# Wearable gait trainer for rehabilitation clinics

**Who and why**
- For people relearning to walk after a stroke or spinal injury. They keep their balance with crutches, and a therapist walks behind.
- Steadying and moving the legs by hand tires therapists and limits the steps in a session.

**Product**
- An exoskeleton worn on trunk and legs. It powers both hips and both knees, and adjusts to the wearer.

**Fit**
- Wearers 1.60 to 1.90 m tall, up to 100 kg, hips 340 to 430 mm broad, in their own shoes (soles about 25 mm).
- The therapist changes the fit with common hand tools.

**Motion**
- Hip: 20° back to 100° forward. Knee: straight to 100°.
- 40 N m continuous at each powered joint, and at least 150°/s.
- The ankle gives at least 12° each way. The toes must not hang in swing.

**Strength**
- 1,000 N under one foot.
- 200 N where the therapist holds the machine.

**Safety and environment**
- Indoors, wiped clean.
- A stop or a loss of power holds the wearer's pose. The therapist can free the joints even when the electronics are dead.
- Surfaces against the wearer stay at or below 43 °C.
- IEC 60601-1 and IEC 80601-2-78 apply.

**Supply**
- 48 V battery on board, 90 minutes of training per charge.

**Size and mass**
- 18 kg with battery.
- Passes a 750 mm clear doorway at every setting.

**Business**
- 100 machines a year.
- Build cost up to €20,000 each. All tooling together up to €15,000.
- Processes and suppliers are open.

## Design

## What the wearer asks of the frame

With usual body proportions, wearers of 1.60 to 1.90 m need 392 to 466 mm from hip to knee (0.245 of height). From knee to footbed they need 481 to 567 mm (0.285 of height, plus the shoe).

In swing, with the hip at 32° and the knee at 47°, the heaviest leg loads the hip with about 21 N m: 10 kg of thigh and 6 kg of shank and foot at their levers. The machine's own leg adds about 9 N m. That fits within 40 N m. The straighter leg before heel strike asks more for a moment, so the drive needs a peak rating well above 40.

The hardest structural case is 1,000 N on a foot that misses a step, so that the frame carries all of it. The foot's middle lies 88 mm inboard of the shank tube, which gives 88 N m sideways there and 89 N m at the hip's bearing.

## Where the motor sits

Motor, brake and reducer could be stacked on the joint axis. With these same units the stack is about 124 mm thick: motor 42, brake 17, reducer with link 52, electronics 13. At the widest setting, 460 mm clear between the hips, the machine would be 708 mm wide, and the whole stack would also stand beside the knee. I put the motor above the joint instead, with 107.2 mm between their axes. The module is then 106 mm thick from motor end to cap, and the machine 672 mm wide.

That needs a transfer stage. With the reducer at the motor, a belt would carry 82 N m on a 19.1 mm pulley radius, or 4,290 N. With the reducer at the joint it carries about 61 N, losses included, which suits a belt 9 mm wide. The reducer goes to the joint.

## One drive for four joints

All four joints share motor, reducer, belt, brake and electronics.

- **Speed:** 100:1 in the strain wave set and 24/20 in the belt make 120:1. The motor's 3,500 rpm becomes 175°/s.
- **Torque:** 0.75 N m × 120 at about 70% efficiency is 63 N m, above the reducer's rated 40 N m. The reducer's peak of 82 N m asks 0.98 N m of the motor for a moment, at 9.4 A of the drive's 10 A.
- **Output bearing:** a crossed roller ring, 60 × 76 × 8. At the hip it sees 1,000 + 2 × 89,000/68 = 3,600 N, against 8,600 N.
- **Brake:** 0.8 N m on the motor shaft holds 96 N m at the joint. It closes when power goes. A key switch on the back feeds all four brakes from a small second battery, without the logic.
- **End stops:** hardened 6 mm pins on a 52 mm radius. The peak torque puts 1,580 N on a pin, 56 MPa in shear.

Gear housing, hub, carriers and links are 7075, because the mass limit asks for thin sections. Both carriers rise from a 6 mm plate to ribs at 14 mm and a spine at 18 mm.

The thigh bracket is estimated at 167 MPa at peak torque, and the brake's 96 N m makes that 167 × 96/82 = 196 MPa. Bent from 5052 it would yield at about 190, so it is milled from 7075, which costs more. Even the 150 N m that the flexspline's friction joint holds would give 167 × 150/82 = 305 MPa, against a yield of about 400, which leaves room for a stronger brake.

## Legs that change length

Each strut is a 32 × 2 mm 6061 tube over a 27.7 mm inner tube. A cam-lever collar removes the play, a key takes the twist, and a dog-point screw locks the length in 5 mm steps. The peak hip torque bends the plain outer tube at 82,000/1,331 = 62 MPa.

The thigh is short of room, since the knee's motor lies above the knee. One sliding stage for 370 to 490 mm, with the same overlap, needs a 181 mm inner tube. At the shortest setting its end would stand 19 mm from the hip axis, inside the joint. So the collar sets 370 to 455 mm, and the tube draws out another 35 mm on a spigot at the knee. At full length 58 mm of tube stays in the collar stage and 50 mm on the spigot.

## Hips that change width

The hip torque runs along the width bar as twist. A 50 × 20 × 2 mm closed box carries 82 N m at 82,000/(2 × 48 × 18 × 2) = 24 MPa. With a clamping slot along it, the section opens and the stress rises to about 490 MPa, beyond 6061. So the bar stays closed. The lever screws into a rivet nut in the bar and travels in a slot of the guide. A second slide moves each hip axis 30 mm fore and aft.

## A foot that follows the ground

Powered ankles would put two more drives at the far end of the legs, against an 18 kg limit. Springs are enough to hold the toes up. A tilt presses a rocker on one of two preloaded plungers: 207 N on 14 mm gives 2.9 N m. Foot, shoe and plate, taken as 2.5 kg with their centre 70 mm ahead of the ankle, need 1.7 N m. The springs do not support the wearer in stance.

The footplate is 6 mm 7075, screwed under the ankle's upright at its outer edge. The one-foot load bends it there at 1,000 × 57/(64 × 6²/6) = 148 MPa.

## Making a hundred a year

The joints need eight different shells and covers, since they are handed. Eight injection moulds would not fit in €15,000, so these are printed in PA12 and painted. That also allows lugs and noses that a mould would need slides for. The back cover is vacuum formed on one tool. Foam liners and footbeds are cut with simple rule dies. Metal parts are mostly turned, milled, sawn, or laser cut and bent, without moulds or dies. Sharing one drive makes batches of 400 for housings, hubs and lids.

Motors, reducers, bearings, belts, brakes, encoders, batteries and computer are bought.

## Cables and the stop circuit

A 5 mm harness runs from the back unit through the hollow width bar to the hip's drive board. The next one rolls in a loop round the gear housing, so that joint motion drags nothing, and goes down the thigh tubes. A spiral length takes up the length setting.

The emergency stop has three contacts. Two open separate supply switches in series. The third drops a line at which every drive board turns off its bridges and lets its brake close, whatever its processor asks.

## Assembly and service

Reducer, motor and ankle are built on the bench. The reducer and motor go on the carrier, then belt and idler, then the lid with its board. The link with its tube and the covers follow. The legs then join the back unit, and its cover, belt and pad come last. For service, four screws free a drum's lid, and the leads have slack enough to lift it.

## Check against the brief

- **Height:** met. Hip to knee 370 to 490 mm, knee to footbed 467 to 602 mm.
- **Hip breadth:** met, 320 to 460 mm clear.
- **100 kg wearer:** missed for stout thighs. The thigh cuff is 146 mm wide inside its liner, and they need a larger pair, which the model doesn't have. Its size is still to be worked out: the two cuffs stand only 22 mm apart as drawn, and a wider one must also clear the strut. The belt, 337 mm between its liners, is to be tried on stout wearers.
- **Hand tools:** met, with levers, hex keys and a spanner.
- **Hip and knee range:** met, 30° back to 120° forward, and 0 to 120°.
- **Torque and speed:** the speed is met at 48 V, with 175°/s. It falls as the battery empties, and 150°/s needs at least 48 × 150/175 = 41 V, so the voltage at which training ends must be set above that. 40 N m is within the ratings of motor and reducer; whether it lasts under the heat limit below is to be tested.
- **Ankle:** met, 15° each way. Toe lift is to be tested.
- **1,000 N under one foot:** to be tested. The knee carrier is estimated to bend about 2° sideways; its stress must be worked out before the test.
- **200 N at a handle:** met. All of it on one leg of the handle gives 200 × 85/375 = 45 MPa in the plain tube, and about three times that beside the screw's hole, still below yield.
- **Holding:** met for the swinging leg, which at 30°, before heel strike, needs (64 + 30) × sin 30° = 47 N m of the 96 N m at each joint. For the stance leg, whose knee is bent 12° at push-off, the load is not worked out yet. Halfway down to a chair it is missed for the heaviest wearer: 44 kg on each leg, 250 mm behind the knee, make 108 N m without the machine's own weight, so the crutches must take the rest, which someone relearning to walk may not manage. The brake must exceed 108/120 = 0.9 N m by the machine's share and a margin, both still to be worked out, and the reducer must be cleared to hold that above its 82 N m peak; whether such a brake fits between the motor's leads and under its pulley is still to be checked. The model that follows still has the 0.8 N m brake; the stronger one must be settled before anyone is strapped in.
- **Release:** the key switch opens the brakes, even with the main battery flat; how hard the joints then are to turn by hand, through 120:1, is to be tested. Fed from the main battery, the release would fail with it, so the key switch has a 48 V, 0.35 Ah battery of its own, which adds 0.16 kg. The four brakes' 20 W take 0.42 A, so it lasts some 50 minutes. Before each session the therapist seats the empty machine on a chair, holds it by a handle and turns the key; standing, it would fold and fall as the brakes open. So could a standing wearer, and how they are supported during a release must be settled before anyone uses it. If the computer then reads this battery as low, the drives stay off. What a stronger brake draws is to be checked against the release's 0.5 A fuse.
- **43 °C:** to be tested. The drive cuts torque back from 41 °C at the motor, which may shorten hard exercise. The losses of motor, brake and board, and the cooling that 40 N m without a break needs, have yet to be worked out.
- **Standards:** to be tested, and the risk management file that they ask for is to be drawn up.
- **Wiping clean:** to be tested on foam and webbing.
- **48 V, 90 minutes:** the voltage is met; the duration is to be tested. 336 Wh allows at most 224 W on average, as some charge is left when training ends.
- **18 kg:** missed. The parts add up to an estimated 20.9 kg; four brakes account for 0.7 kg of that. The excess is about twice the main battery's weight, so the buyer is asked whether 21 kg or more will do, as the machine stands on its own soles.
- **Doorway:** met, 672 mm at the widest.
- **Cost and tooling:** not costed; both totals are needed from suppliers' quotes before production starts. Shared drives, printed covers and a single forming tool serve them.

One further limit remains. Holding the heaviest and longest leg straight out takes about 64 N m for the leg and 30 N m for the machine's own, more than the 82 N m peak, so that exercise is left out. The thigh bracket's stress is an estimate, and needs a load test.

design.py (build123d, millimetres) builds the pieces and their assembly, and ends with product, the parts list, where each made piece names the folder of its shop programs. Its other words: bodies: what moves as one, the first standing still; joins: how the copies of a body hold; joints: a tree, each at 0 in the pose drawn; stops: copies that meet at the end of a range; couples: gears, screws, belts and cables; followers: pushed along until they touch; springs: their two ends; cables: drawn only; order: each copy with the way it comes from, and how far; show: about six seconds of the product at work; yearly: how many are made in a year; spec: the ratings, loads, sizes and flows of such a product; drives: what moves each axis; tools: tool points with their payload; balances: it walks, flies, swims or balances. Part 1 of 5:

FILE: design.py
"""Lower limb rehabilitation exoskeleton: powered hips and knees, sprung ankles, legs and hips that adjust to the wearer.

The pieces of a leg are drawn for the left side: x to the rear, y up, z outboard.
"""
import math
from collections import defaultdict, namedtuple
from contextlib import contextmanager
from dataclasses import dataclass, replace
from functools import cache

from build123d import *


# ---------------------------------------------------------------- skeleton and pose
LEG_Y, THIGH, SHANK, ANKLE_H = 235, 385, 465, 125  # thigh tube from the middle; hip to knee, knee to ankle, ankle to floor
SHANK_IN = 10  # the shank tube lies this far inboard of the thigh tube
LEAN = 5  # the trunk leans forward
POSE = {"left": (5, 0), "right": (32, 47)}  # flexion of hip and knee
HIP_RANGE, KNEE_RANGE, ANKLE_RANGE = (-30, 120), (0, 120), 15
THIGH_RANGE, SHANK_RANGE, WIDTH_RANGE = (370, 490), (355, 490), (320, 460)  # the width is clear between the hips' motors
DEPTH_TRAVEL = 30  # how far the hip axes go back toward the pad

# ---------------------------------------------------------------- holes for screws
CLEAR = {3: 3.4, 4: 4.5, 5: 5.5, 6: 6.6, 8: 8.2}
COUNTERBORE = {4: 8, 5: 9.5}
PILOT = {2.2: 1.7, 2.9: 2.3}  # tapping screws in PA12
LEAD = 0.4  # lead-in of seats and spigots
EDGE_BREAK = 0.4  # round the plates that are too long for the tumbler
PRESS, SMALL_PRESS, PIN_PRESS = 0.01, 0.006, 0.02  # interference of bearing seats, of those on the input shaft (k5), and of dowels in their reamed holes
SLIP = 0.02  # play of the bearing rings that slide into their seats
POINT = 0.3  # length of a drill's point, in diameters

# ---------------------------------------------------------------- joint module: z = 0 is the carrier's inboard face
CARRIER_T = 6
BELT_C, HIP_AIM, KNEE_AIM = 107.2, 56, 102  # from the joint to its motor: distance and direction
RING_D, RING_OD, RING_Z = 60, 76, (3, 11)  # crossed roller bearing CRBS 608
RING_SHIM, RING_NIP = 0.2, 0.03  # a shim on each ring, chosen at assembly: the screws nip the ring this much before the faces that carry the torque close
SEAL_D, SEAL_OD, SEAL_LEAD = 65, 71, 0.6  # lip seal between link and carrier, and the chamfer that spreads its lip
WAVE_RATIO, WAVE_OD, WAVE_PD, WAVE_HUB, WAVE_BORE = 100, 70, 50.8, 20.9, 9  # strain wave cup set, size 20
SPLINE_PCD, SPLINE_N, SPLINE_Z, WAVE_TOP = 62, 12, (19.3, 26.8), 31.5
CUP_Z, CUP_BOSS, CUP_BOSS_TOP, CUP_BORE, CUP_PCD, CUP_N = -2, 32, 2.3, 16, 24, 8
HOUSING_SPIGOT, HOUSING_FLANGE, HOUSING_BODY, HOUSING_BOSS = 80, 93, 75, 26  # gear housing
FLANGE_TOP, HOUSING_TOP, BOSS_TOP, HOUSING_PCD, HOUSING_N = 10, 32.3, 38.5, 86, 10
HUB_Z, HUB_BORE, HUB_FLOOR = (-9, 13), 53, -3  # output hub
CLAMP_TOP, GRIP_T = 5.3, 0.15  # clamp ring in the flexspline; friction shim under it, on which its eight screws hold 150 N m
INPUT_Z, INPUT_TOP, PILOT_FLOAT = 32, 45, 0.5  # upper bearing, which locates the input shaft; its end; end room of the pilot bearing
KEYS = {"wave": (3, 10, 25.3, 2.7), "pulley": (2, 6, 42, 2.8)}  # DIN 6885 A: width, length, middle, floor of its seat
B6801, B688, B686, B608 = (12, 21, 5), (8, 16, 5), (6, 13, 5), (8, 22, 7)  # ball bearings: bore, outside, width
ENCODER_R, ENCODER_T, READER = (37, 42), 2, (12.5, 14, 1.6)  # joint encoder: ring; reader's length, width, height
READER_X, READER_HOLE = 43.8, 53
STOP_D, STOP_L, STOP_R, HIP_STOPS, KNEE_STOPS = 6, 14, 52, (18.7, 102.5), (182.9, 65)  # hardened stop pins, pressed in flush, and their angles
STOP_SCREW, STOP_SCREW_AIM, STOP_SCREW_Z, STOP_SCREW_BACK = (25, 15), 72, -5.5, (18.5, 31, 54)  # in the hip link: its length, and the extension to which it can bring the stop in for a stiff hip; from the pin's place there to its tip, its thread and its hole
CARRIER_WEB, DRUM_POCKETS = 2, (32, 10, 24, (30, 150, 210, 270, 330))  # floor of a carrier's pockets; those under the drum: radius, width, sweep, angles
HIP_POCKETS = [[(122, 28.2, 4.2), (131, 29, 5), (135, 34, 4.2)], [(108, 118, 4.2), (114, 118, 4.2), (112, 124.5, 4.2), (95, 130, 4.2)]]
RIB_TOP, SPINE_TOP = 14, 18  # the hip carrier's ribs and its spine take the leg's sideways moment from the gear housing to the rear adjuster
HIP_RIBS = [(30, -5, 2), (182.5, 67, 6.4), (122.7, 77.7, -4.2), (122.7, 94.3, -4.2), (182.5, 104.9, 6.4), (110, 104.9, 6.4), (14, 40, 2)]
HIP_SPINE = [(30, -20, 2), (140, 20, 2), (140, 65, 2), (66, 42, 2), (53.5, 26.5, -6), (36, 17, 2)]
KNEE_RIBS = [(40, 2, 1), (53, 2, 1), (53, 14, 1), (71, 44, -30), (53.4, 158, 1), (48.4, 158, 1), (32, 21, 1)]  # the knee's takes that moment from round the gear housing to the flank of the thigh mount
KNEE_SPINE = [(20, 25, 1), (60, 43, 1), (60, 130, 1), (20, 130, 1)]  # it begins where the shank's lead no longer sweeps

# belt stage, HTD 5M
BELT_PITCH, BELT_TEETH, BELT_Z, BELT_BACK, BELT_LAND = 5, 65, (35, 44), 1.17, 0.57
BELT_TOOTH = [(0.58, 1.94), (1.07, 1.6), (1.3, 0.97), (1.5, 0)]  # half a tooth: along the belt, depth
JOINT_TEETH, MOTOR_TEETH, GROOVE_W, GROOVE_DEPTH = 24, 20, 3.2, 2.2
JOINT_PULLEY_Z, JOINT_PULLEY_WEB, MOTOR_PULLEY_Z, PULLEY_FLANGE, PULLEY_HUB = (33, 45.3), 39, (26, 46), 1.6, (20, 34)
PULLEY_SCREW_Z = 30
BELT_SLACK = 0.25  # the pulleys stand this much closer than the belt allows; the idler takes it up
IDLER, IDLER_POST, IDLER_Z, IDLER_SLOT = (52, -24.6), 11, 36, (-5, 5)  # along and across the belt; the post slides from slack to tight

# actuator drum
DRUM_D, DRUM_WALL, DRUM_FLOOR, DRUM_TOP, TIE_PCD, TIE_N = 94, 1.5, 5, 49, 83, 6
STATOR_OD, STATOR_ID, STATOR_Z, WINDING, ROTOR_OD, ROTOR_ID = 70, 51, (-19, -9), 5, 49.8, 40  # frameless motor 70 x 10
CAN_FLANGE_Z, CAN_WEB = -9, 2.5  # the flange is hollow, down to its web
CAN_Z, CAN_WALL_Z, CAN_SPIGOT, FRONT_BEARING_Z, REAR_BEARING_Z = -28, -2, 30, -1, -39.5
PRELOAD_H = 1  # working height of the wave washer behind the rear bearing, which slides in its seat
CAN_D, BELL_PLAY, LEAD_HOLE = 74, 0.08, (30.5, 6)  # the stator housing inside the end bell, and its play there; hole for the motor's leads: radius, diameter
BELL_Z, BELL_FLANGE, BELL_BOSS, BELL_HOLES = -34, (76, -38), (38, -42), (54, 12, 4.2, 1.4)  # diameter and level; circle, count, diameter and depth of the blind holes
BELL_POCKETS = (42, 6.4, 38, -32)  # between the tie screws: radius, width, sweep, floor
SHAFT_END, SHAFT_TIP, MAGNET, SHAFT_HOLES = 10, 49, (6, 2.5), (27, 6, 9)  # rotor shaft, and the holes that lighten it: circle, count, diameter
SHAFT_FLATS = [(5, 7, 26), (4.5, 27, 34)]  # for brake and pulley: from the axis, from, to
BRAKE_D, BRAKE_H, BRAKE_PCD = 52, 12, 44  # brake of each motor
THERMISTOR, THERMISTOR_AT = (3, 8), (31, 300)  # its probe stands on the stator housing, through the carrier: diameter, length; radius and angle
BELT_NOTCH, DRUM_HOLES, GROMMET_D, CABLE_Z = (42, 33), (22, 135, -22, -135), 12, 19  # ways through the belt housing
GUARD_Z, GUARD_SKIRT, GUARD_OPENING = (46.7, 47.9), (19.3, 20.5, 24), (38.5, 15, 150)  # keeps the leads off belt and pulley: its floor; radii and lower end; radius, from, degrees
LID_Z, LID_WINDOW, PAD_T = (48, 51), (38, 54), 0.5
PLUG_WINDOW, BULK_AT, BULK_D = (26.8, 31), (20.5, 15), 8  # in the lid, for the drive board's plugs and its two capacitors
DRIVE_BOARD, DRIVE_HOLES, BOARD_T = (52, 66, 19), (34, 48), 1.6  # width, length, corner; hole spacing
CAP, CAP_TOP, CAP_WALL, DUCT = (58, 72, 22), 64, 2.2, (3, 4.3, 1.3)  # the duct covers the leads of the service ports: width, height, wall
SIGNAL_PORT, POWER_PORT = (-38.5, 0, 7, 40, 4), (-32.1, 13, 5, 10, 5)  # on the lid: x, y, width, length, height

# covers: each outline runs round circles (x, y, radius; negative for a hollow), from the rim to the crown
COVER_WALL, COVER_GAP, COVER_LEVELS = 2, 1, (20, 25, 30, 35, 40, 44, 48, 50.5, 51.5)
ROUND = (0, 0, 0, 0.015, 0.08, 0.2, 0.45, 0.75, 1)  # how far a circle has gone toward the crown at each level
EASED = (0, 0.02, 0.1, 0.25, 0.42, 0.57, 0.76, 0.91, 1)
SLOPE = (0, 0.07, 0.28, 0.52, 0.68, 0.77, 0.87, 0.95, 1)
HIP_RIM = [(0, 0, 49.5), (74, -4, -22), (126, 38, 20), (124, 112, 22), (62, 89, 59)]
HIP_CROWN = [(0, 0, 33), (76, -8, -36), (62, 44, 12), (62, 62, 12), (42, 60, 24)]
HIP_BLEND = [ROUND, ROUND, SLOPE, SLOPE, SLOPE]
KNEE_RIM = [(0, -3, 52), (26, 114, 40), (14, 150, 23), (-14, 150, 23), (-47, 118, 40), (-62, 35, 25)]
KNEE_CROWN = [(0, -2, 33), (14, 104, 20), (6, 146, 12), (-6, 146, 12), (-24, 92, 18), (-36, 36, 16)]
KNEE_BLEND = [ROUND, EASED, EASED, EASED, SLOPE, EASED]
SEAM_Z, SEAM_TILT, SEAM_GAP = 38, 6.5, 0.2  # the seam between shell and cover falls toward the motor
SEAM_BEVEL, SEAM_SPAN = 35, (0.3, -4)  # its faces slope inward; from outside the wall to inside it
HIP_POSTS, KNEE_POSTS = [(2, 69, CARRIER_T), (86, 33, SPINE_TOP), (123, 123, CARRIER_T)], [(-68, 35, CARRIER_T), (49, 68, CARRIER_T), (55, 116, CARRIER_T)]
POST_D, LUG_T, POST_SCREW = 8, 4, {CARRIER_T: 19, SPINE_TOP: 32}
BREATHER, BREATHER_END, CHANNEL_DEPTH = (34, 6, 7), -80, 0.8  # in the knee shell's front: y, z, diameter; x of its floor; a channel runs down from it
HOOD = [(6, 0), (18, -18), (132, -18), (166, 0)]  # the knee shell's front reaches inboard: y, z
HIP_CABLE_SLOT, KNEE_CABLE_SLOT = (140, 182), (262, 140)  # where the harness leaves for the moving link: from, degrees
LOOP_R, LOOP_Z, LOOP_WALL = 40, 40, (50, 240, 1.6)  # a cable rolls round the gear housing: its radius, its upper lane; the wall that carries that lane: degrees from the belt, sweep, thickness

# links
LINK_Z, LINK_R, DISC_D, DISC_Z, DISC_PCD, DISC_N = (-13, -1), 44, 58, -14, 45, 10
TUBE_Z = 16  # the axis of the link's tube
SOCKET_W, SOCKET_L, SOCKET_Z, SOCKET_R, SOCKET_SCREWS = 48, 28, (-3, 36), 16, (37, 16)
HIP_SOCKET, KNEE_SOCKET, SOCKET_END = -65.5, -104, 1.5  # the socket's middle; the end wall that stops the tube and holds the cable's grip
HIP_LINK = [(0, 0, LINK_R), (-28, -38, 6), (-32, -54, -8), (-18, -73.5, 6), (18, -73.5, 6), (32, -54, -8), (37, -38, 6), (47.8, -18, 5), (50.9, -6.3, -6)]
KNEE_LINK = [(0, 0, LINK_R), (-49.9, 0.3, -5), (-49.5, -10.3, 5), (-42, -66, -18), (-18, -129, 6), (18, -129, 6), (44, -52, -20)]
GAUGE, HIP_GAUGE_Y, KNEE_GAUGE_Y = (14, 5, 0.5), -47, -72  # strain gauge bridge on each link

# struts: z up along the tube, y inboard
OUTER_D, OUTER_WALL, INNER_STOCK, INNER_BORE, TUBE_LEAD = 32, 2, 28, 22, 0.6
INNER_D, INNER_SEAT, OUTER_SEAT = 27.7, 27.8, 32.2  # the inner tube is ground to slide in the outer; bores that take the two tubes
MARK_D, MARK_PITCH = 5, 21
COLLAR_H, COLLAR_W, COLLAR_D, CLAMP_H, SLIT, CLAMP_GAP = 46, 42, 38, 20, 1.6, 3  # the outer tube ends above the slit band, which grips the inner tube itself
CLAMP_LUG, CLAMP_BOLT, COLLAR_SCREWS = (40, 14), (30, 10), (29, 33)  # lug's reach and width; bolt's x and z; cuff screws' spacing and z
CAM_STUD = 22
KEY_Z, KEY_BODY, KEY_FLANGE, KEY_SCREWS, KEY_PLAY = 34, (16, 14, 2.6), 3, (6.5, 11.5), 0.04  # a key block passes through the rear of collar and outer tube: its middle; length, width, corner
KEY_TOOTH, KEYWAY_Y, KEYWAY_W, KEYWAY_FLOOR = 15, 5.5, 3, 11.5  # its two teeth run in the inner tube's keyways, and take the strut's twist
LENGTH_STEP, INDEX_HOLE, DOG, LOCK_L = 5, (3.6, 2), (3.5, 2.5), 12  # a dog point screw in the key locks the length in a row of blind holes: diameter and depth of hole and dog
PIN_H = 9  # pin of the shank's inner tube
THIGH_COLLAR, SHANK_COLLAR = -197, -277  # the collar's lower end
THIGH_INNER, SHANK_INNER = 146, 217
SPIGOT_L, SPIGOT_BORE, SPIGOT_MOUTH, EXTENSION = 85, 14, (22, 9), 35  # for long thighs the inner tube draws out on the mount's spigot; both stages keep two diameters of overlap
SPIGOT_KEY = (5, 25, 32.5, 8.6)  # DIN 6885 A, pressed into the tube's wall: width, length, middle from the tube's lower end, underside from the axis
SPIGOT_SCREW = (26, 13)  # a countersunk screw fixes the tube, pushed home or drawn out: from the tube's lower end, its head from the axis
MOUNT_Y, MOUNT_W, MOUNT_FOOT = (153, 170), 37, 14  # the thigh tube's mount on the knee carrier
MOUNT_SCREWS = [(-12, 161.5), (12, 161.5), (36, 142), (37, 120)]

# cuffs
CUFF_T, LINER_T, STRAP_T, CUFF_BASE, CUFF_END = 3, 6, 2, 24, 26
HOOK_T = 0.5  # hook tape; it sinks into the pile of the straps
THIGH_CUFF, THIGH_CUFF_H, THIGH_CUFF_R, THIGH_CUFF_WRAP, THIGH_STRAP = (84, -175, -142), 100, 67, 120, (30, 30)
STRAP_POST, STRAP_HOLE = (5, 2.8, 10, 1), 5.3  # binding posts fasten the straps: barrel's diameter and length, head's diameter and thickness
THIGH_POSTS, SHANK_POSTS = (0.1, 0.25), (-16, 16)  # how far round the inner horn; across the front leaf's end
THIGH_HORN, LINER_SEAMS = 82, ((0.2, 0.5, 0.8), 3, 10)  # the outer horn narrows to pass the knee's drum; seams of the liner: where on each horn, width, margin
WING_T, WING_W, WING_FOOT, WING_BEND = 4, 76, -160, (150, 14, 82)
BACKING_T, BACKING_END = 1.5, (10, 30)  # of the wing's thickness, a shorter leaf behind it, which bends on by these degrees and ends in this flat
CUFF_SCREWS_Y, CUFF_SHIFT, CUFF_SLOT = (-134, -152), (-16, 12), 5.8  # the cuff slides in two slots, inboard for wide hips and outboard for narrow ones
TEE_NUT = (6.5, 6.5, 16, 0.8)  # barrel's diameter and length, base's diameter and thickness
BRACKET_T, BRACKET_Y, BRACKET_W, BRACKET_HEAD, BRACKET_R = 8, -143, 42, (-33, 25, 62), 12
BRACKET_BLEND = (42, 25)  # the head runs out into the arm: where, and its radius
BRACKET_WINDOW = (-25, -3, -12, 12)  # against the collar, ahead of the rear screws that take the load
SHANK_CUFF, SHANK_CUFF_H, SHANK_CUFF_R = (-105, -112, -125), 112, 58
SHANK_LEAVES = (80, 20, 30)  # the front leaf's wrap and flat end; the rear leaf's last bend
SHANK_STRAP = (60, 14)  # closes the gap at the inner rear: its width, its bend's radius
ARM_T, ARM_W, ARM_TILT, ARM_ROOT, ARM_R, ARM_TIP, ARM_SCREWS = 8, 28, 8, (-22, 69), 50, 42, 18
ARM_TRAVEL = 54  # the arm slides back in its slot, until the calf lies on the line from knee to ankle
CUFF_PLATE, CUFF_PLATE_T, CUFF_PLATE_SCREWS = (82, 78, 14), 8, 48
CUFF_POCKETS = (16, 35, 62, 5)  # in the plate's wings, against the cuff: from, to, height, depth

# ankle: z = 0 is the shank tube's axis
BLOCK_W, BLOCK_Y, BLOCK_Z, BLOCK_SEAT, CHEEK_Z = 40, (38, 76), (-20, 19), 46, (-8.5, 15)
CHEEK_POCKET, BLOCK_LEAD_Z = (32, 11, 23, -4), 8  # width, from, to, floor; the foot lead's way into the tube
GLUE_HOLES = (16, 14, 3)  # in the block's inboard face, for bonding the tube: spacing across and along, diameter
ANKLE_COVER_TOP, ANKLE_COVER_SCREWS = 24, (26, 29)
UPRIGHT_W, UPRIGHT_Z, UPRIGHT_TOP, UPRIGHT_BASE, UPRIGHT_SCREWS = 46, (-31, -11), 28, (58, 17, -3), (47, 18)  # its foot: width, height, outboard face
AXLE_D, AXLE_BORE, ANKLE_PIN, ANKLE_LEAD_Y = 15, 7, (4, 30, 6), -16  # the cross pin's diameter, length and z
BUSH_OD, BUSH_L, BUSH_FLANGE, BUSH_T = 17, 9, 23, 1  # steel-backed bushes
STOP_LUG = (19.5, 11, 16, -16)  # on the cheek, ends the ankle's swing: radius, width, sweep, end
ROCKER_W, ROCKER_HUB, ROCKER_Y, ROCKER_Z = 35, (9.5, 12.5), -2, (-26, -17.7)  # hub's radius below and above; the arms' underside
ROCKER_BORE, ROCKER_ROOM, LEAD_ROOM = 26, (36.6, -7, 10, -17.5), (14, -23)  # greased; below the room the plungers' stems are guided for 20
SPRING_X, SPRING_BORE, SPRING_Y, SPRING, PLUNGER = 12.5, 10.2, (-105, -33), (1.9, 9.7, 27, 92), (6, 10, 5)  # wire, outside, coils, free length; stem, head, its height
GUIDE_PIN = (5, 45, 4.5)  # in the spring: diameter, length, depth in the plunger
LEAD_SLOT, LEAD_NOSE = (22, 7), (4.4, 7.5)  # in the upright: sweep, width; the grommet's bend relief, which guards the foot lead there: diameter, length
LEAD_SLEEVE, TAIL_WAY = (6, 8), 1.5  # lines the foot lead's way through the upright; the force films' flat tails pass under it
WINDOW_W, WINDOW_Y = 8, (-96, -37)
OVAL_Y, OVAL_T, OVAL_SCREWS, GREASE_HOLES = -31, 6, [(-7, 19.5), (7, 19.5), (-5.5, -27), (5.5, -27)], (12, 4, 2)

# foot: z up from the floor, y inboard
FOOT_IN, SOLE_T, PLATE_T, BED_T = 88, 3, 6, 4
HEEL, FOOT_W, ARCH_X, BALL_L, TOE_L, TOE_R = (36, 54), 118, -92, 62, 45, 40  # heel's centre and radius
FOOT_ROLLS, EAR_R, FLEX_NOTCH = [(200, 6), (60, 14)], (40, 16), (-56, 8, 1.5)  # radius on the footplate, degrees; blends before and behind the upright; in sole and footbed: x, width, depth
FOOT_WINDOWS = [(-169, -119, -47, -15), (-169, -119, 15, 47), (-224, -196, -38, -3), (-224, -196, 3, 38),  # beside the ball and under the toes
                (-86, -50, 20, 49), (-43, -3, 20, 48), (4, 24, -12, 46), (31, 50, 19, 40), (57, 76, -24, 24)]  # along the inner edge and under the heel
FOOT_STRAP_W, FOOT_STRAP_T, FOOT_STRAP_RISE, STRAP_SCREWS = 42, 2, 47, 13
STRAP_LOOP = (52, 4, 24, 7)  # the flap is sewn round its bar: width, thickness, height of the bar's middle, the bar's height
HEEL_CUP_R, HEEL_CUP_H, HEEL_CUP_T, HEEL_SCREWS, HEEL_SLOTS = 49, 48, 6, (-70, 0, 70), (76, 4, 22, 38)  # slots for an instep strap: angle, width, from, to
HEEL_KEEPER = (10, 2)  # a raised keeper round each slot: width, height
HEEL_SENSOR, FOOT_SENSOR = 40, (25, 0.5)  # force films under the footbed, at the heel and in the middle of the ball

# back unit: x to the wearer's right, y up from the hip axes, z to the rear of the back plate's front
BACK_X, BACK_T, BACK_W, BACK_Y = 159, 6, 250, (47, 388)
BACK_WINDOWS = [(-92, 92, 158, 214), (5, 70, 255, 355), (81, 112, 244, 335), (76, 114, 70, 102), (-38, 38, 366, 382)]  # between the guides the plate is whole: it takes the twist of the two hips
BARRIER_T, BARRIER_Y = 0.5, 134  # an insulating sheet seals the plate's windows toward the wearer, from this height up
BAR_Y, BAR_H, BAR_D, BAR_WALL, BAR_R, BAR_L = 86, 50, 20, 2, 4, 185
GUIDE_X, GUIDE_H, GUIDE_TOP, GUIDE_SCREWS, LEVER_STUD = (64, 150), 74, 33.5, (72, 63), 25
RIVET_HOLE, RIVET_HEAD, RIVET_L, RIVET_THREAD = 9, (9.9, 0.6), 13.9, 6.5  # blind rivet nut M6 in the bar, for the lever: its head's diameter and thickness; its length under the head
GUIDE_LINER, GUIDE_PLAY, GUIDE_WALL, GUIDE_SEAT = 0.5, 0.1, 3, 8  # the bar slides on a bonded liner of bearing-grade PET
SLEEVE_X, SLEEVE_H, SLEEVE_L, COTTER = (149, 197), 62, 29, (162.5, -20)
SLEEVE_PAD = (4, -11)  # gives the cotter screw its length of thread: height, and where it ends
TONGUE, DEPTH_SLOT, DEPTH_SCREWS, DEPTH_SEAT, NUT_PLATE = (11, 5.6), 12, 36, -7, (24, 7)  # the sleeve's two tongues run in the carrier's slot; two screws clamp it against the nut plate
ADJUSTER_X, ADJUSTER_TOP, ADJUSTER_FLANGE, ADJUSTER_WALL, ADJUSTER_SCREWS, ADJUSTER_SEAT, KNOB_X = (200, 205), 22, 8, 2, (16, 38), 4.5, 158  # the cap's and its flanges' rear ends
ADJUSTER_RELIEF = 0.3  # the cap seats on the carrier's ribs alone, and clears its plate by this
KNOB_L, HARNESS_Y = 30, 11.5
HANDLE_D, HANDLE_WALL, HANDLE_R, HANDLE_X, HANDLE_Y, HANDLE_SCREWS = 20, 1.5, 40, (92, 200), (185, 350), (101, 115)
HANDLE_PLUG = (16.7, 30, 10)  # backs each end of the tube under its screws: diameter, length, bore
SHELL_Y, SHELL_TOP, SHELL_R, SHELL_EDGE, SHELL_TAIL, SHELL_DRAFT = 126, 88, 40, 30, (124, 40), 3
SHELL_SCREWS, SHELL_POST = [(x, y) for x in (-82, 82) for y in (235, 344)], SHELL_TOP - COVER_WALL - BACK_T
VENTS, VENT_D = [(x, y) for x in range(-48, 49, 12) for y in (320, 332)], 6
BATTERY, BATTERY_Y, BATTERY_Z, TRAY_T, TRAY_W, TRAY_FLANGE = (150, 110, 48), 305, 4, 1.5, 120, 14
BATTERY_PAD, BATTERY_GAP = (90, 80, 3), 2  # foam that the tray squeezes onto the battery
TRAY_WINDOWS = (28, 92), (50, 60)  # in the tray's legs and in its back
RELEASE_BATTERY = (80, 68, 23)  # on the tray's back; it opens the brakes when the main battery is flat
POWER_BOARD, POWER_AT, COMPUTER, COMPUTER_AT, STANDOFF_H = (100, 90), (-34, 183), (56, 80), (52, 186), 8
RESISTOR, RESISTOR_HOLES, RESISTOR_AT = (14, 27, 14), (19.8, 18.3), (-103, 222)  # takes the braking energy when the battery is full
CUT_OUT = (7, 11, 3.5)  # thermal cut-out on the resistor
STOP_AT, SWITCH_AT, BUTTON_AT, RELEASE_AT, CHARGE_AT = (0, 215), (-55, 215), (55, 215), (-55, 174), (0, 168)  # on the back cover
KEY_PEG = (10.5, 2)  # keeps the brake release's key switch from turning: radius, diameter
BACK_PAD_T, BACK_PAD_EDGE = 20, 5
BACK_PAD = [(-104, 60, 30), (104, 60, 30), (168, 112, -32), (152, 160, 6), (152, 296, 6), (176, 338, -34), (104, 358, 32), (0, -6, 405), (-104, 358, 32), (-176, 338, -34), (-152, 296, 6), (-152, 160, 6), (-168, 112, -32)]
QUILT, QUILT_GROOVE = (60, (70, 128, 320, 360)), (3, 1.5)
WAIST_Y, WAIST_H, WAIST_HALF, WAIST_FRONT, WAIST_GAP, WAIST_R = 227, 154, 178, -100, 68, (15, 106)
WAIST_T, WAIST_LINER_T, WAIST_ROOT, WAIST_SCREWS = 1.5, 8, 95, [(118, -55), (118, 55)]
WAIST_STRAP, WAIST_PATCH, WAIST_HOOKS = 52, 130, (84, 116)
STAY_H, STAY_T, STAY_SCREWS = 22, (7, 2), (102, 118)  # a stay inside each wing takes the belt's pull to the back plate: height; thickness of its foot and its leg; its screws
STAY_LEG, STAY_POSTS = 38, (10, 30)  # along the belt's side


# ================================================================ drawing aids
UP = (Align.CENTER, Align.CENTER, Align.MIN)
CUT = Mode.SUBTRACT
X, Y, Z = Vector(1, 0, 0), Vector(0, 1, 0), Vector(0, 0, 1)


def polar(r, angle, centre=(0, 0)):
    return centre[0] + r * math.cos(math.radians(angle)), centre[1] + r * math.sin(math.radians(angle))


def bolt_circle(pcd, n, start=0, centre=(0, 0)):
    return [polar(pcd / 2, start + 360 * k / n, centre) for k in range(n)]


def corners(dx, dy, centre=(0, 0)):
    return [(centre[0] + i * dx / 2, centre[1] + j * dy / 2) for i, j in ((-1, -1), (1, -1), (1, 1), (-1, 1))]


def turn(point, angle):
    return polar(math.hypot(*point), angle + math.degrees(math.atan2(point[1], point[0])))


def outline(circles, inset=0):
    """The face inside a band laid anticlockwise round circles (x, y, radius); a negative radius is a hollow."""
    circles = [(x, y, r - inset) for x, y, r in circles]
    normals = [math.degrees(math.atan2(b[1] - a[1], b[0] - a[0]) - math.acos((a[2] - b[2]) / math.dist(a[:2], b[:2]))) for a, b in zip(circles, circles[1:] + circles[:1])]
    edges = []
    for k, (x, y, r) in enumerate(circles):
        come, go, (nx, ny, nr) = normals[k - 1], normals[k], circles[(k + 1) % len(circles)]
        sweep = (go - come) % 360 if r > 0 else -((come - go) % 360)
        edges.append(Edge.make_three_point_arc(*(polar(r, come + f * sweep, (x, y)) for f in (0, 0.5, 1))))
        edges.append(Edge.make_line(polar(r, go, (x, y)), polar(nr, go, (nx, ny))))
    return Face(Wire(edges))


def plate(x0, x1, y0, y1, r=0):
    """A rectangle between its sides, with corners of radius r."""
    with BuildSketch() as sketch:
        with Locations(((x0 + x1) / 2, (y0 + y1) / 2)):
            RectangleRounded(x1 - x0, y1 - y0, r) if r else Rectangle(x1 - x0, y1 - y0)
    return sketch.sketch.face()


def panel(w, h, r=0):
    return plate(-w / 2, w / 2, -h / 2, h / 2, r)


def slot(a, b, width):
    return outline([(*a, width / 2), (*b, width / 2)])


def disc(d, at=(0, 0)):
    return Face(Wire.make_circle(d / 2)).moved(Location(at))


def sector(r0, r1, start, sweep):
    ends = [[polar(r, start + f * sweep) for f in (0, 0.5, 1)] for r in (r0, r1)]
    return Face(Wire([Edge.make_line(ends[0][0], ends[1][0]), Edge.make_three_point_arc(*ends[1]), Edge.make_line(ends[1][2], ends[0][2]), Edge.make_three_point_arc(*ends[0][::-1])]))


def curved_slot(r, start, sweep, width):
    with BuildSketch() as sketch:
        SlotArc(Edge.make_three_point_arc(*(polar(r, start + f * sweep) for f in (0, 0.5, 1))), width)
    return sketch.sketch.face()


def slab(faces, z0, z1, mode=Mode.ADD, on=Plane.XY):
    """Extrudes a face, or several, between two levels."""
    extrude([on.offset(z0).from_local_coords(f) for f in (faces if isinstance(faces, list) else [faces])], amount=z1 - z0, dir=on.z_dir, mode=mode)


def holes(points, d, z0, z1, on=Plane.XY):
    slab([disc(d, p) for p in points], z0, z1, CUT, on)


def revolved(profile):
    """The solid of a profile of (diameter, z) about z."""
    return Solid.revolve(Face(Wire.make_polygon([(d / 2, 0, z) for d, z in profile])), 360, Axis.Z)


def turned(profile, mode=Mode.ADD, at=((0, 0),)):
    """Revolves a profile at each of the points."""
    add([revolved(profile).moved(Pos(*p)) for p in at], mode=mode)


def countersinks(points, size, z, way, depth):
    """Holes for ISO 10642 screws in the face at z, which go in along way (1 or -1)."""
    top, shank = 2.24 * size, CLEAR[size]
    turned([(0, z), (top, z), (shank, z + way * (top - shank) / 2), (shank, z + way * depth), (0, z + way * depth)], CUT, points)


def lead_in(d, z, way, size=LEAD, at=(0, 0), on=Plane.XY):
    """Chamfers the mouth, in the face at z, of a bore that goes in along way (1 or -1)."""
    add(Solid.make_cone(d / 2 + size, d / 2 - LEAD, size + LEAD, Plane(on.from_local_coords((*at, z)), z_dir=on.z_dir * way)), mode=CUT)


Drilling = namedtuple("Drilling", "at along d depth tap sink", defaults=(0, 0))  # tap: the thread's depth; sink: the countersink's diameter


def drill(drillings):
    add([Solid.make_cylinder(h.d / 2, h.depth, Plane(h.at, z_dir=h.along)) for h in drillings], mode=CUT)
    for h in (h for h in drillings if h.sink):
        lead_in(h.d, 0, 1, (h.sink - h.d) / 2, on=Plane(h.at, z_dir=h.along))


def sunk(at, along, size, depth):
    """The hole for an ISO 10642 screw."""
    return Drilling(at, along, CLEAR[size], depth, sink=2.24 * size)


def radial(angle, r, z, d, depth, tap=0):
    return Drilling((*polar(r, angle), z), (*polar(-1, angle), 0), d, depth, tap)


def other_hand(part):
    return mirror(part, Plane.XZ)


# Sheet: a flat blank, and bends (x of the middle, inner radius, degrees) across x. The flat at x = 0 stays in place.
Sheet = namedtuple("Sheet", "t blank bends")


def k_factor(t, radius):
    return 0.38 if radius <= t else 0.43 if radius <= 3 * t else 0.5


def allowance(t, radius, angle):
    return math.radians(abs(angle)) * (radius + k_factor(t, radius) * t)


def run(t, start, legs, way=1):
    """The bends of legs (radius, degrees, flat after it) that follow each other from x = start, and where the last flat ends."""
    bends = []
    for radius, angle, flat in legs:
        bends.append((start + way * allowance(t, radius, angle) / 2, radius, angle))
        start += way * (allowance(t, radius, angle) + flat)
    return bends, start


def hinge(t, bend):
    """Where a bend starts in the flat, its axis, and the move that it gives to what lies beyond it."""
    x, radius, angle = bend
    way, length = math.copysign(1, x), allowance(t, radius, angle)
    start, z = x - way * length / 2, t + radius if angle > 0 else -radius
    return start, Axis((start, 0, z), (0, -way * math.copysign(1, angle), 0)), Pos(start, 0, z) * Rot(0, -way * angle, 0) * Pos(-start - way * length, 0, -z)


def flat_at(sheet, x):
    """Where the flat that holds x lies after bending."""
    place = Location()
    for bend in sorted((b for b in sheet.bends if 0 < b[0] / x < 1), key=lambda b: abs(b[0])):
        place = place * hinge(sheet.t, bend)[2]
    return place


def round_bend(sheet, bend, share):
    """Where the sheet's section lies after that share of a bend."""
    start, axis, _ = hinge(sheet.t, bend)
    return flat_at(sheet, start) * Location(axis.position) * Location((0, 0, 0), axis.direction, share * abs(bend[2])) * Location(-axis.position) * Pos(start, 0, 0)


def fold(sheet):
    """Adds the bent sheet to the part. Round a bend it may taper evenly."""
    t, far, solids = sheet.t, 2000, []
    marks = [-far, *(x + s * allowance(t, r, a) / 2 for x, r, a in sorted(sheet.bends) for s in (-1, 1)), far]
    for x0, x1 in zip(marks[::2], marks[1::2]):
        solids += [Solid.extrude(f, (0, 0, t)).moved(flat_at(sheet, (x0 + x1) / 2 or 1e-6)) for f in sheet.blank.intersect(plate(x0, x1, -far, far)).faces()]
    for bend in sheet.bends:
        start, axis, _ = hinge(t, bend)
        sections = []
        for share in (k / 12 for k in range(13)):
            x = start + 2 * share * (bend[0] - start)
            across = [v.Y for v in Compound(sheet.blank.intersect(Edge.make_line((x, -far), (x, far))).edges()).vertices()]
            sections.append(Wire.make_polygon([(0, min(across), 0), (0, max(across), 0), (0, max(across), t), (0, min(across), t)]).moved(round_bend(sheet, bend, share)))
        if abs(sections[0].length - sections[-1].length) > 0.1:
            solids.append(Solid.make_loft(sections))
        else:
            solids.append(Solid.revolve(Face(sections[0]), abs(bend[2]), axis.located(flat_at(sheet, start))))
    add(solids)


def band(t, height, base, ahead, behind, corner=0, pierced=(), d=0):
    """A strip with a flat base in its middle and legs bent up on both sides."""
    (front, x1), (back, x0) = run(t, base / 2, ahead), run(t, -base / 2, behind, -1)
    with BuildSketch() as blank:
        add(plate(x0, x1, -height / 2, height / 2, corner))
        for p in pierced:
            add(disc(d, p), mode=CUT)
    return Sheet(t, blank.sketch.face(), front + back)


def pierce(sheet, points, d):
    with BuildSketch() as blank:
        add(sheet.blank)
        add([disc(d, p) for p in points], mode=CUT)
    return sheet._replace(blank=blank.sketch.face())


def in_bend(sheet, bend, share):
    """The place in the flat that lies after that share of a bend."""
    start = hinge(sheet.t, bend)[0]
    return start + 2 * share * (bend[0] - start)


def plate_rim(part, way=1):
    """The outline of a flat or gently rolled plate, on its upper (1) or lower (-1) side."""
    edges = [edge for face in part.faces() if way * face.normal_at().Z > 0.92 for edge in face.edges()]
    return Wire.combine([edge for edge in edges if edges.count(edge) == 1]).sort_by(lambda wire: wire.bounding_box().diagonal)[-1]


def bent(sheet, drillings=()):
    with BuildPart() as part:
        fold(sheet)
        if drillings:
            drill(drillings)
    return part.part


# ================================================================ joint: reducer and output
SPLINE_SCREWS, CUP_SCREWS = bolt_circle(SPLINE_PCD, SPLINE_N), bolt_circle(CUP_PCD, CUP_N)
HOUSING_SCREWS, DISC_SCREWS = bolt_circle(HOUSING_PCD, HOUSING_N, 18), bolt_circle(DISC_PCD, DISC_N, 18)
TIE_SCREWS, LID_SCREWS, BRAKE_SCREWS = bolt_circle(TIE_PCD, TIE_N, 30), bolt_circle(TIE_PCD, 4, 45), bolt_circle(BRAKE_PCD, 3, 60)

RING_SEAT = RING_Z[1] + RING_SHIM - RING_NIP  # the shoulders in housing and hub
GEAR_HOUSING = [(RING_OD + 2 * LEAD, RING_Z[0] + 0.2), (HOUSING_SPIGOT - 0.03 - 2 * LEAD, RING_Z[0] + 0.2), (HOUSING_SPIGOT - 0.03, RING_Z[0] + 0.2 + LEAD), (HOUSING_SPIGOT - 0.03, CARRIER_T),
                (HOUSING_FLANGE, CARRIER_T), (HOUSING_FLANGE, FLANGE_TOP), (HOUSING_SPIGOT - 0.5, FLANGE_TOP), (HOUSING_SPIGOT - 0.5, RING_Z[1] + 1), (HOUSING_BODY, RING_Z[1] + 3),
                (HOUSING_BODY, HOUSING_TOP - 1), (HOUSING_BODY - 2, HOUSING_TOP), (HOUSING_BOSS, HOUSING_TOP), (HOUSING_BOSS, BOSS_TOP),
                (13.5, BOSS_TOP), (13.5, INPUT_Z + B688[2]), (B688[1] + SLIP, INPUT_Z + B688[2]), (B688[1] + SLIP, INPUT_Z + LEAD), (B688[1] + 2 * LEAD, INPUT_Z), (WAVE_HUB + 2, INPUT_Z), (WAVE_HUB + 2, SPLINE_Z[1] + 2.5),
                (HUB_BORE, SPLINE_Z[1] + 2.5), (HUB_BORE, SPLINE_Z[1]), (WAVE_OD, SPLINE_Z[1]), (WAVE_OD, SPLINE_Z[0] + 1), (SEAL_OD, SPLINE_Z[0]), (SEAL_OD, RING_SEAT), (RING_OD + SLIP, RING_SEAT), (RING_OD + SLIP, RING_Z[0] + 0.2 + LEAD)]


def make_gear_housing():
    with BuildPart() as housing:
        turned(GEAR_HOUSING)
        holes(HOUSING_SCREWS, CLEAR[3], CARRIER_T, FLANGE_TOP)
        holes(SPLINE_SCREWS, 3, SPLINE_Z[1], HOUSING_TOP)
    return housing.part


HUB_SEAT = CUP_Z - GRIP_T
OUTPUT_HUB = [(CUP_BORE, HUB_Z[0]), (RING_D - 2 * LEAD, HUB_Z[0]), (RING_D + PRESS, HUB_Z[0] + LEAD), (RING_D + PRESS, RING_SEAT), (SEAL_D, RING_SEAT), (SEAL_D, HUB_Z[1]),
              (HUB_BORE + 2 * LEAD, HUB_Z[1]), (HUB_BORE, HUB_Z[1] - LEAD), (HUB_BORE, HUB_SEAT), (CUP_BORE + 2 * LEAD, HUB_SEAT), (CUP_BORE, HUB_SEAT - LEAD)]


def make_output_hub():
    with BuildPart() as hub:
        turned(OUTPUT_HUB)
        turned([(CUP_BOSS, HUB_FLOOR), (HUB_BORE - 1, HUB_FLOOR), (HUB_BORE - 1, HUB_SEAT), (CUP_BOSS, HUB_SEAT)], CUT)  # room for the cup's diaphragm
        holes(CUP_SCREWS, 3, HUB_Z[0], HUB_SEAT)
        holes(DISC_SCREWS, 4, HUB_Z[0], HUB_FLOOR)
    return hub.part


def make_friction_shim():
    with BuildPart() as shim:
        slab(disc(CUP_BOSS), HUB_SEAT, CUP_Z)
        holes([(0, 0)], CUP_BORE + 0.2, HUB_SEAT, CUP_Z)
        holes(CUP_SCREWS, 3.5, HUB_SEAT, CUP_Z)
    return shim.part


CLAMP_RING = [(10, -6), (CUP_BORE - 0.03 - 2 * LEAD, -6), (CUP_BORE - 0.03, -6 + LEAD), (CUP_BORE - 0.03, CUP_BOSS_TOP), (CUP_BOSS, CUP_BOSS_TOP), (CUP_BOSS, CLAMP_TOP),
              (B686[1] + 2 * LEAD, CLAMP_TOP), (B686[1] + SLIP, CLAMP_TOP - LEAD), (B686[1] + SLIP, CLAMP_TOP - B686[2] - PILOT_FLOAT), (10, CLAMP_TOP - B686[2] - PILOT_FLOAT)]


def make_clamp_ring():
    with BuildPart() as ring:
        turned(CLAMP_RING)
        holes(CUP_SCREWS, CLEAR[3], CUP_BOSS_TOP, CLAMP_TOP)
    return ring.part


INPUT_SHAFT = [(0, CLAMP_TOP - B686[2]), (B686[0] - 2 * LEAD, CLAMP_TOP - B686[2]), (B686[0] + SMALL_PRESS, CLAMP_TOP - B686[2] + LEAD), (B686[0] + SMALL_PRESS, CLAMP_TOP), (8, CLAMP_TOP), (8, SPLINE_Z[0] - 2), (13, SPLINE_Z[0] - 2), (13, SPLINE_Z[0]),
               (WAVE_BORE - 0.01, SPLINE_Z[0]), (WAVE_BORE - 0.01, WAVE_TOP - 0.6), (B688[0] - SLIP, WAVE_TOP - 0.1), (B688[0] - SLIP, INPUT_TOP - LEAD), (B688[0] - 2 * LEAD, INPUT_TOP), (0, INPUT_TOP)]
INPUT_THREAD = [Drilling((0, 0, INPUT_TOP), (0, 0, -1), 3, 9.5, 8.5)]


def key_face(which, run_out=0):
    w, length, z, _ = KEYS[which]
    return slot((0, z - (length - w) / 2), (0, z + (length - w) / 2 + run_out), w)


def make_input_shaft():
    with BuildPart() as shaft:
        turned(INPUT_SHAFT)
        slab(key_face("wave"), KEYS["wave"][3], WAVE_BORE, CUT, Plane.YZ)
        slab(key_face("pulley", 3), KEYS["pulley"][3], WAVE_BORE, CUT, Plane.YZ)
        drill(INPUT_THREAD)
    return shaft.part


def make_key(which):
    with BuildPart() as key:
        slab(key_face(which), KEYS[which][3], KEYS[which][3] + KEYS[which][0], on=Plane.YZ)
    return key.part


def make_circular_spline():
    with BuildPart() as ring:
        slab(disc(WAVE_OD), *SPLINE_Z)
        chamfer(ring.edges().filter_by(GeomType.CIRCLE), 0.7)
        Hole(0.501 * WAVE_PD)  # the fine teeth are drawn as smooth faces
        holes(SPLINE_SCREWS, 3.5, *SPLINE_Z)
    return ring.part


def make_flexspline():
    d, t = 0.993 * WAVE_PD, 0.6
    with BuildPart() as cup:
        turned([(CUP_BORE, CUP_Z), (CUP_BOSS, CUP_Z), (CUP_BOSS, CUP_Z + t / 2), (d - 8 * t, CUP_Z + t / 2), (d - t, CUP_Z + 4 * t), (d - t, SPLINE_Z[0] - t), (d, SPLINE_Z[0]), (d, SPLINE_Z[1]),
                (d - 3 * t, SPLINE_Z[1]), (d - 3 * t, CUP_Z + 4.5 * t), (d - 9 * t, CUP_Z + 1.5 * t), (CUP_BOSS, CUP_Z + 1.5 * t), (CUP_BOSS, CUP_BOSS_TOP), (CUP_BORE, CUP_BOSS_TOP)])
        holes(CUP_SCREWS, 3.5, CUP_Z, CUP_BOSS_TOP)
    return cup.part


def make_wave_generator():
    with BuildPart() as plug:
        slab(disc(0.95 * WAVE_PD), SPLINE_Z[0], SPLINE_Z[1] - 0.3)
        turned([(39, 23), (44.5, 23), (44.5, SPLINE_Z[1]), (39, SPLINE_Z[1])], CUT)  # between the races of its thin bearing
        slab(disc(WAVE_HUB), SPLINE_Z[0], WAVE_TOP)
        Hole(WAVE_BORE / 2)
        slab(plate(0, WAVE_BORE / 2 + 1.4, -1.5, 1.5), SPLINE_Z[0], WAVE_TOP, CUT)
    return plug.part


def make_roller_ring(outer):
    pitch, groove, mid = (RING_D + RING_OD) / 2, 2.2, sum(RING_Z) / 2
    near, far = (pitch + 0.5, RING_OD) if outer else (pitch - 0.5, RING_D)
    with BuildPart() as ring:  # the row of crossed rollers is drawn as one ridge on the inner ring
        turned([(far, RING_Z[0]), (near, RING_Z[0]), (near, mid - groove), (near + 2 * groove, mid), (near, mid + groove), (near, RING_Z[1]), (far, RING_Z[1])])
        chamfer(ring.edges().filter_by(GeomType.CIRCLE).filter_by(lambda e: abs(2 * e.radius - far) < 0.01), 0.3)
    return ring.part


def make_ring(bore, outside, height):
    with BuildPart() as ring:
        turned([(bore, 0), (outside, 0), (outside, height), (bore, height)])
    return ring.part


def make_bearing_ring(size, outer):
    bore, outside, width = size
    parting = bore + 0.32 * (outside - bore)
    seat, race, edge = (outside, parting + 0.4, -0.6) if outer else (bore, parting, 0.6)
    with BuildPart() as ring:
        turned([(race, 0), (seat + edge, 0), (seat, 0.3), (seat, width - 0.3), (seat + edge, width), (race, width)])
    return ring.part


def make_lip_seal():
    rim, lip = SEAL_OD + 0.25, SEAL_D - 0.4  # as sold: the carrier squeezes the rim, and the link spreads the lip
    with BuildPart() as seal:
        turned([(rim, 0.5), (rim, RING_Z[0]), (SEAL_OD - 2, RING_Z[0]), (SEAL_OD - 2, 1.4), (SEAL_D + 2.6, 1.4), (lip, 2.3), (lip, 1.5), (SEAL_D + 2, 0.5)])
    return seal.part


def make_block(w, h, t, r=0):
    with BuildPart() as block:
        slab(panel(w, h, r), 0, t)
    return block.part


# ================================================================ belt stage
def pitch_radius(teeth):
    return teeth * BELT_PITCH / (2 * math.pi)


def pulley_d(teeth):
    return round(2 * (pitch_radius(teeth) - BELT_LAND), 2)


def groove_centre(teeth):
    return pulley_d(teeth) / 2 - GROOVE_DEPTH + GROOVE_W / 2


def pulley_grooves(teeth, start):
    return [slot(polar(groove_centre(teeth), a), polar(pulley_d(teeth), a), GROOVE_W) for a in (start + 360 * k / teeth for k in range(teeth))]


JOINT_TEETH_Z, MOTOR_TEETH_Z = (JOINT_PULLEY_Z[0] + PULLEY_FLANGE, JOINT_PULLEY_Z[1]), (PULLEY_HUB[1], MOTOR_PULLEY_Z[1] - PULLEY_FLANGE)
JOINT_PULLEY = [(HOUSING_BOSS + 1.2, JOINT_PULLEY_Z[0]), (42, JOINT_PULLEY_Z[0]), (42, JOINT_TEETH_Z[0]), (pulley_d(JOINT_TEETH), JOINT_TEETH_Z[0]), (pulley_d(JOINT_TEETH), JOINT_PULLEY_Z[1]),
                (B688[0], JOINT_PULLEY_Z[1]), (B688[0], JOINT_PULLEY_WEB), (HOUSING_BOSS + 1.2, JOINT_PULLEY_WEB)]
PULLEY_KEYWAY = B688[0] / 2 + 1


def make_joint_pulley():
    with BuildPart() as pulley:
        turned(JOINT_PULLEY)
        slab(pulley_grooves(JOINT_TEETH, 0), *JOINT_TEETH_Z, CUT)
        slab(plate(0, PULLEY_KEYWAY, -KEYS["pulley"][0] / 2, KEYS["pulley"][0] / 2), JOINT_PULLEY_WEB, JOINT_PULLEY_Z[1], CUT)
    return pulley.part

MOTOR_PULLEY = [(SHAFT_END, MOTOR_PULLEY_Z[0]), (PULLEY_HUB[0], MOTOR_PULLEY_Z[0]), PULLEY_HUB, (pulley_d(MOTOR_TEETH), PULLEY_HUB[1]), (pulley_d(MOTOR_TEETH), MOTOR_TEETH_Z[1]),
                (36, MOTOR_TEETH_Z[1]), (36, MOTOR_PULLEY_Z[1]), (SHAFT_END, MOTOR_PULLEY_Z[1])]
PULLEY_SCREW = [radial(0, PULLEY_HUB[0] / 2, PULLEY_SCREW_Z, 4, 9, 7)]


def make_motor_pulley():
    with BuildPart() as pulley:
        turned(MOTOR_PULLEY)
        slab(pulley_grooves(MOTOR_TEETH, 180 / MOTOR_TEETH), *MOTOR_TEETH_Z, CUT)
        drill(PULLEY_SCREW)
    return pulley.part


BELT_WHEELS = [(0, 0, pitch_radius(JOINT_TEETH)), (*IDLER, -B608[1] / 2 - BELT_BACK), (BELT_C, 0, pitch_radius(MOTOR_TEETH))]


def make_timing_belt():
    line = outline(BELT_WHEELS).outer_wire()
    first, tooth = line.param_at_point((-pitch_radius(JOINT_TEETH), 0)), [(-u, depth) for u, depth in BELT_TOOTH[::-1]] + BELT_TOOTH
    places = [((first + (k + u / BELT_PITCH) / BELT_TEETH) % 1, BELT_LAND + depth) for k in range(BELT_TEETH) for u, depth in tooth]
    with BuildPart() as belt:
        slab(outline(BELT_WHEELS, -BELT_BACK), *BELT_Z)
        slab(Face(Wire.make_polygon([line @ at + Vector(0, 0, inward).cross(line % at) for at, inward in places])), *BELT_Z, CUT)
    return belt.part


IDLER_TOP = IDLER_Z + B608[2] - 0.2


def idler_pin(foot):
    return [(0, foot), (IDLER_POST, foot), (IDLER_POST, IDLER_Z), (B608[0] - 0.01, IDLER_Z), (B608[0] - 0.01, IDLER_TOP - LEAD), (B608[0] - 2 * LEAD, IDLER_TOP), (0, IDLER_TOP)]


def idler_threads(foot):
    return [Drilling((0, 0, foot), (0, 0, 1), 4, 10, 8.5), Drilling((0, 0, IDLER_TOP), (0, 0, -1), 3, 9.5, 8.5)]


def idler_post(foot):
    with BuildPart() as post:
        turned(idler_pin(foot))
        drill(idler_threads(foot))
    return post.part


def make_hip_idler_post():
    return idler_post(RIB_TOP)


def make_knee_idler_post():
    return idler_post(CARRIER_T)


# ================================================================ actuator
DRUM_BORE = DRUM_D - 2 * DRUM_WALL
STATOR_HOUSING = [(STATOR_OD + 0.05 + 2 * LEAD, CAN_Z), (CAN_D, CAN_Z), (CAN_D, CAN_FLANGE_Z), (DRUM_D, CAN_FLANGE_Z), (DRUM_D, 0), (CAN_SPIGOT - 0.03, 0), (CAN_SPIGOT - 0.03, DRUM_FLOOR - 0.2 - LEAD), (CAN_SPIGOT - 0.03 - 2 * LEAD, DRUM_FLOOR - 0.2),
                  (17, DRUM_FLOOR - 0.2), (17, FRONT_BEARING_Z + B6801[2]), (B6801[1] + SLIP, FRONT_BEARING_Z + B6801[2]), (B6801[1] + SLIP, CAN_WALL_Z + LEAD), (B6801[1] + 2 * LEAD, CAN_WALL_Z),
                  (STATOR_OD - 2.5, CAN_WALL_Z), (STATOR_OD - 2.5, STATOR_Z[1]), (STATOR_OD + 0.05, STATOR_Z[1]), (STATOR_OD + 0.05, CAN_Z + LEAD)]


def make_stator_housing():
    with BuildPart() as housing:
        turned(STATOR_HOUSING)
        turned([(CAN_D + 1, CAN_FLANGE_Z), (DRUM_BORE, CAN_FLANGE_Z), (DRUM_BORE, -CAN_WEB), (CAN_D + 1, -CAN_WEB)], CUT)
        holes(TIE_SCREWS, CLEAR[3], -CAN_WEB, 0)
        holes([(LEAD_HOLE[0], 0)], LEAD_HOLE[1], CAN_WALL_Z, 0)
    return housing.part


END_BELL = [(0, BELL_BOSS[1]), (BELL_BOSS[0] - 3, BELL_BOSS[1]), (BELL_BOSS[0], BELL_BOSS[1] + 1.5), (BELL_BOSS[0], BELL_FLANGE[1]), (BELL_FLANGE[0] - 2, BELL_FLANGE[1]), (BELL_FLANGE[0], BELL_FLANGE[1] + 1), (BELL_FLANGE[0], BELL_Z),
            (DRUM_D - 2, BELL_Z), (DRUM_D, BELL_Z + 1), (DRUM_D, CAN_FLANGE_Z - 0.2), (DRUM_BORE, CAN_FLANGE_Z - 0.2), (DRUM_BORE, CAN_Z + 2),
            (CAN_D + BELL_PLAY + 2 * LEAD, CAN_Z + 2), (CAN_D + BELL_PLAY, CAN_Z + 2 - LEAD), (CAN_D + BELL_PLAY, CAN_Z), (STATOR_OD, CAN_Z), (STATOR_OD, BELL_Z - 1),
            (B6801[1] + 2 * LEAD, BELL_Z - 1), (B6801[1] + SLIP, BELL_Z - 1 - LEAD), (B6801[1] + SLIP, REAR_BEARING_Z - PRELOAD_H), (0, REAR_BEARING_Z - PRELOAD_H)]


def make_end_bell():
    r, width, sweep, floor = BELL_POCKETS
    with BuildPart() as bell:
        turned(END_BELL)
        slab([curved_slot(r, 360 * k / TIE_N - sweep / 2, sweep, width) for k in range(TIE_N)], floor, CAN_Z + 2, CUT)
        holes(TIE_SCREWS, CLEAR[3], BELL_Z, CAN_Z + 2)
        holes(bolt_circle(*BELL_HOLES[:2]), BELL_HOLES[2], BELL_FLANGE[1], BELL_FLANGE[1] + BELL_HOLES[3])
    return bell.part


ROTOR_Z = (STATOR_Z[0] - 2, STATOR_Z[1] + 2)
ROTOR_SHAFT = [(0, REAR_BEARING_Z), (B6801[0] - 2 * LEAD, REAR_BEARING_Z), (B6801[0] + PRESS, REAR_BEARING_Z + LEAD), (B6801[0] + PRESS, REAR_BEARING_Z + B6801[2]), (14.5, REAR_BEARING_Z + B6801[2]), (14.5, ROTOR_Z[0] - 1.5),
               (ROTOR_ID + 3, ROTOR_Z[0] - 1.5), (ROTOR_ID + 3, ROTOR_Z[0]), (ROTOR_ID - 0.04, ROTOR_Z[0]), (ROTOR_ID - 0.04, ROTOR_Z[1] - 2 - LEAD), (ROTOR_ID - 0.04 - 2 * LEAD, ROTOR_Z[1] - 2), (14.5, ROTOR_Z[1] - 2), (14.5, FRONT_BEARING_Z),
               (B6801[0] + PRESS, FRONT_BEARING_Z), (B6801[0] + PRESS, FRONT_BEARING_Z + B6801[2]), (B6801[0] - 0.02, FRONT_BEARING_Z + B6801[2] + LEAD), (B6801[0] - 0.02, MOTOR_PULLEY_Z[0] - LEAD),
               (B6801[0] - 2 * LEAD, MOTOR_PULLEY_Z[0]), (SHAFT_END - 0.02, MOTOR_PULLEY_Z[0]), (SHAFT_END - 0.02, SHAFT_TIP - LEAD), (SHAFT_END - 0.02 - 2 * LEAD, SHAFT_TIP),
               (MAGNET[0] + 0.05, SHAFT_TIP), (MAGNET[0] + 0.05, SHAFT_TIP - MAGNET[1]), (0, SHAFT_TIP - MAGNET[1])]
ROTOR_HOLES = [Drilling((*p, ROTOR_Z[0] - 1.5), (0, 0, 1), SHAFT_HOLES[2], ROTOR_Z[1] - ROTOR_Z[0] + 1) for p in bolt_circle(*SHAFT_HOLES[:2])]


def make_rotor_shaft():
    with BuildPart() as shaft:
        turned(ROTOR_SHAFT)
        for floor, start, end in SHAFT_FLATS:
            slab(plate(floor, B6801[0], -6, 6), start, end, CUT)
        drill(ROTOR_HOLES)
    return shaft.part


def make_stator():
    with BuildPart() as stack:
        turned([(STATOR_ID, STATOR_Z[0]), (STATOR_OD, STATOR_Z[0]), (STATOR_OD, STATOR_Z[1]), (STATOR_ID, STATOR_Z[1])])
        with Locations((0, 0, STATOR_Z[0])), PolarLocations(STATOR_ID / 2, 18):
            Box(2.4, 1.2, STATOR_Z[1] - STATOR_Z[0], align=UP, mode=CUT)  # slot mouths
    return stack.part


def make_windings():
    inner, outer = STATOR_ID + 2.6, STATOR_OD - 4
    with BuildPart() as windings:
        for z, way in zip(STATOR_Z, (-1, 1)):
            turned([(inner, z), (outer, z), (outer, z + way * 3.5), (outer - 3, z + way * WINDING), (inner + 3, z + way * WINDING), (inner, z + way * 3.5)])
            with Locations((0, 0, z + way * WINDING)), PolarLocations((inner + outer) / 4, 18, 10):
                Box(9, 1, 7, mode=CUT)  # between the coils
    return windings.part


def make_rotor():
    with BuildPart() as rotor:
        turned([(ROTOR_ID, ROTOR_Z[0]), (ROTOR_OD, ROTOR_Z[0]), (ROTOR_OD, ROTOR_Z[1]), (ROTOR_ID, ROTOR_Z[1])])
        with Locations((0, 0, ROTOR_Z[0])), PolarLocations(ROTOR_OD / 2, 20):
            Box(5.4, 0.5, ROTOR_Z[1] - ROTOR_Z[0], align=UP, mode=CUT)  # between the magnets
    return rotor.part


def make_brake_body():
    with BuildPart() as body:
        turned([(20.6, 0), (BRAKE_D, 0), (BRAKE_D, BRAKE_H), (20.6, BRAKE_H), (20.6, 5.2), (38, 5.2), (38, 2.8), (20.6, 2.8)], at=[(0, 0, DRUM_FLOOR)])
        holes(BRAKE_SCREWS, CLEAR[3], DRUM_FLOOR, DRUM_FLOOR + BRAKE_H)
    return body.part


def make_brake_disc():
    with BuildPart() as hub:
        turned([(B6801[0], 2), (20, 2), (20, 3), (37, 3), (37, 5), (20, 5), (20, BRAKE_H), (B6801[0], BRAKE_H)], at=[(0, 0, DRUM_FLOOR)])
        slab(plate(SHAFT_FLATS[0][0] + 0.02, 7, -4, 4), DRUM_FLOOR + 2, DRUM_FLOOR + BRAKE_H)  # its bore has a flat
    return hub.part
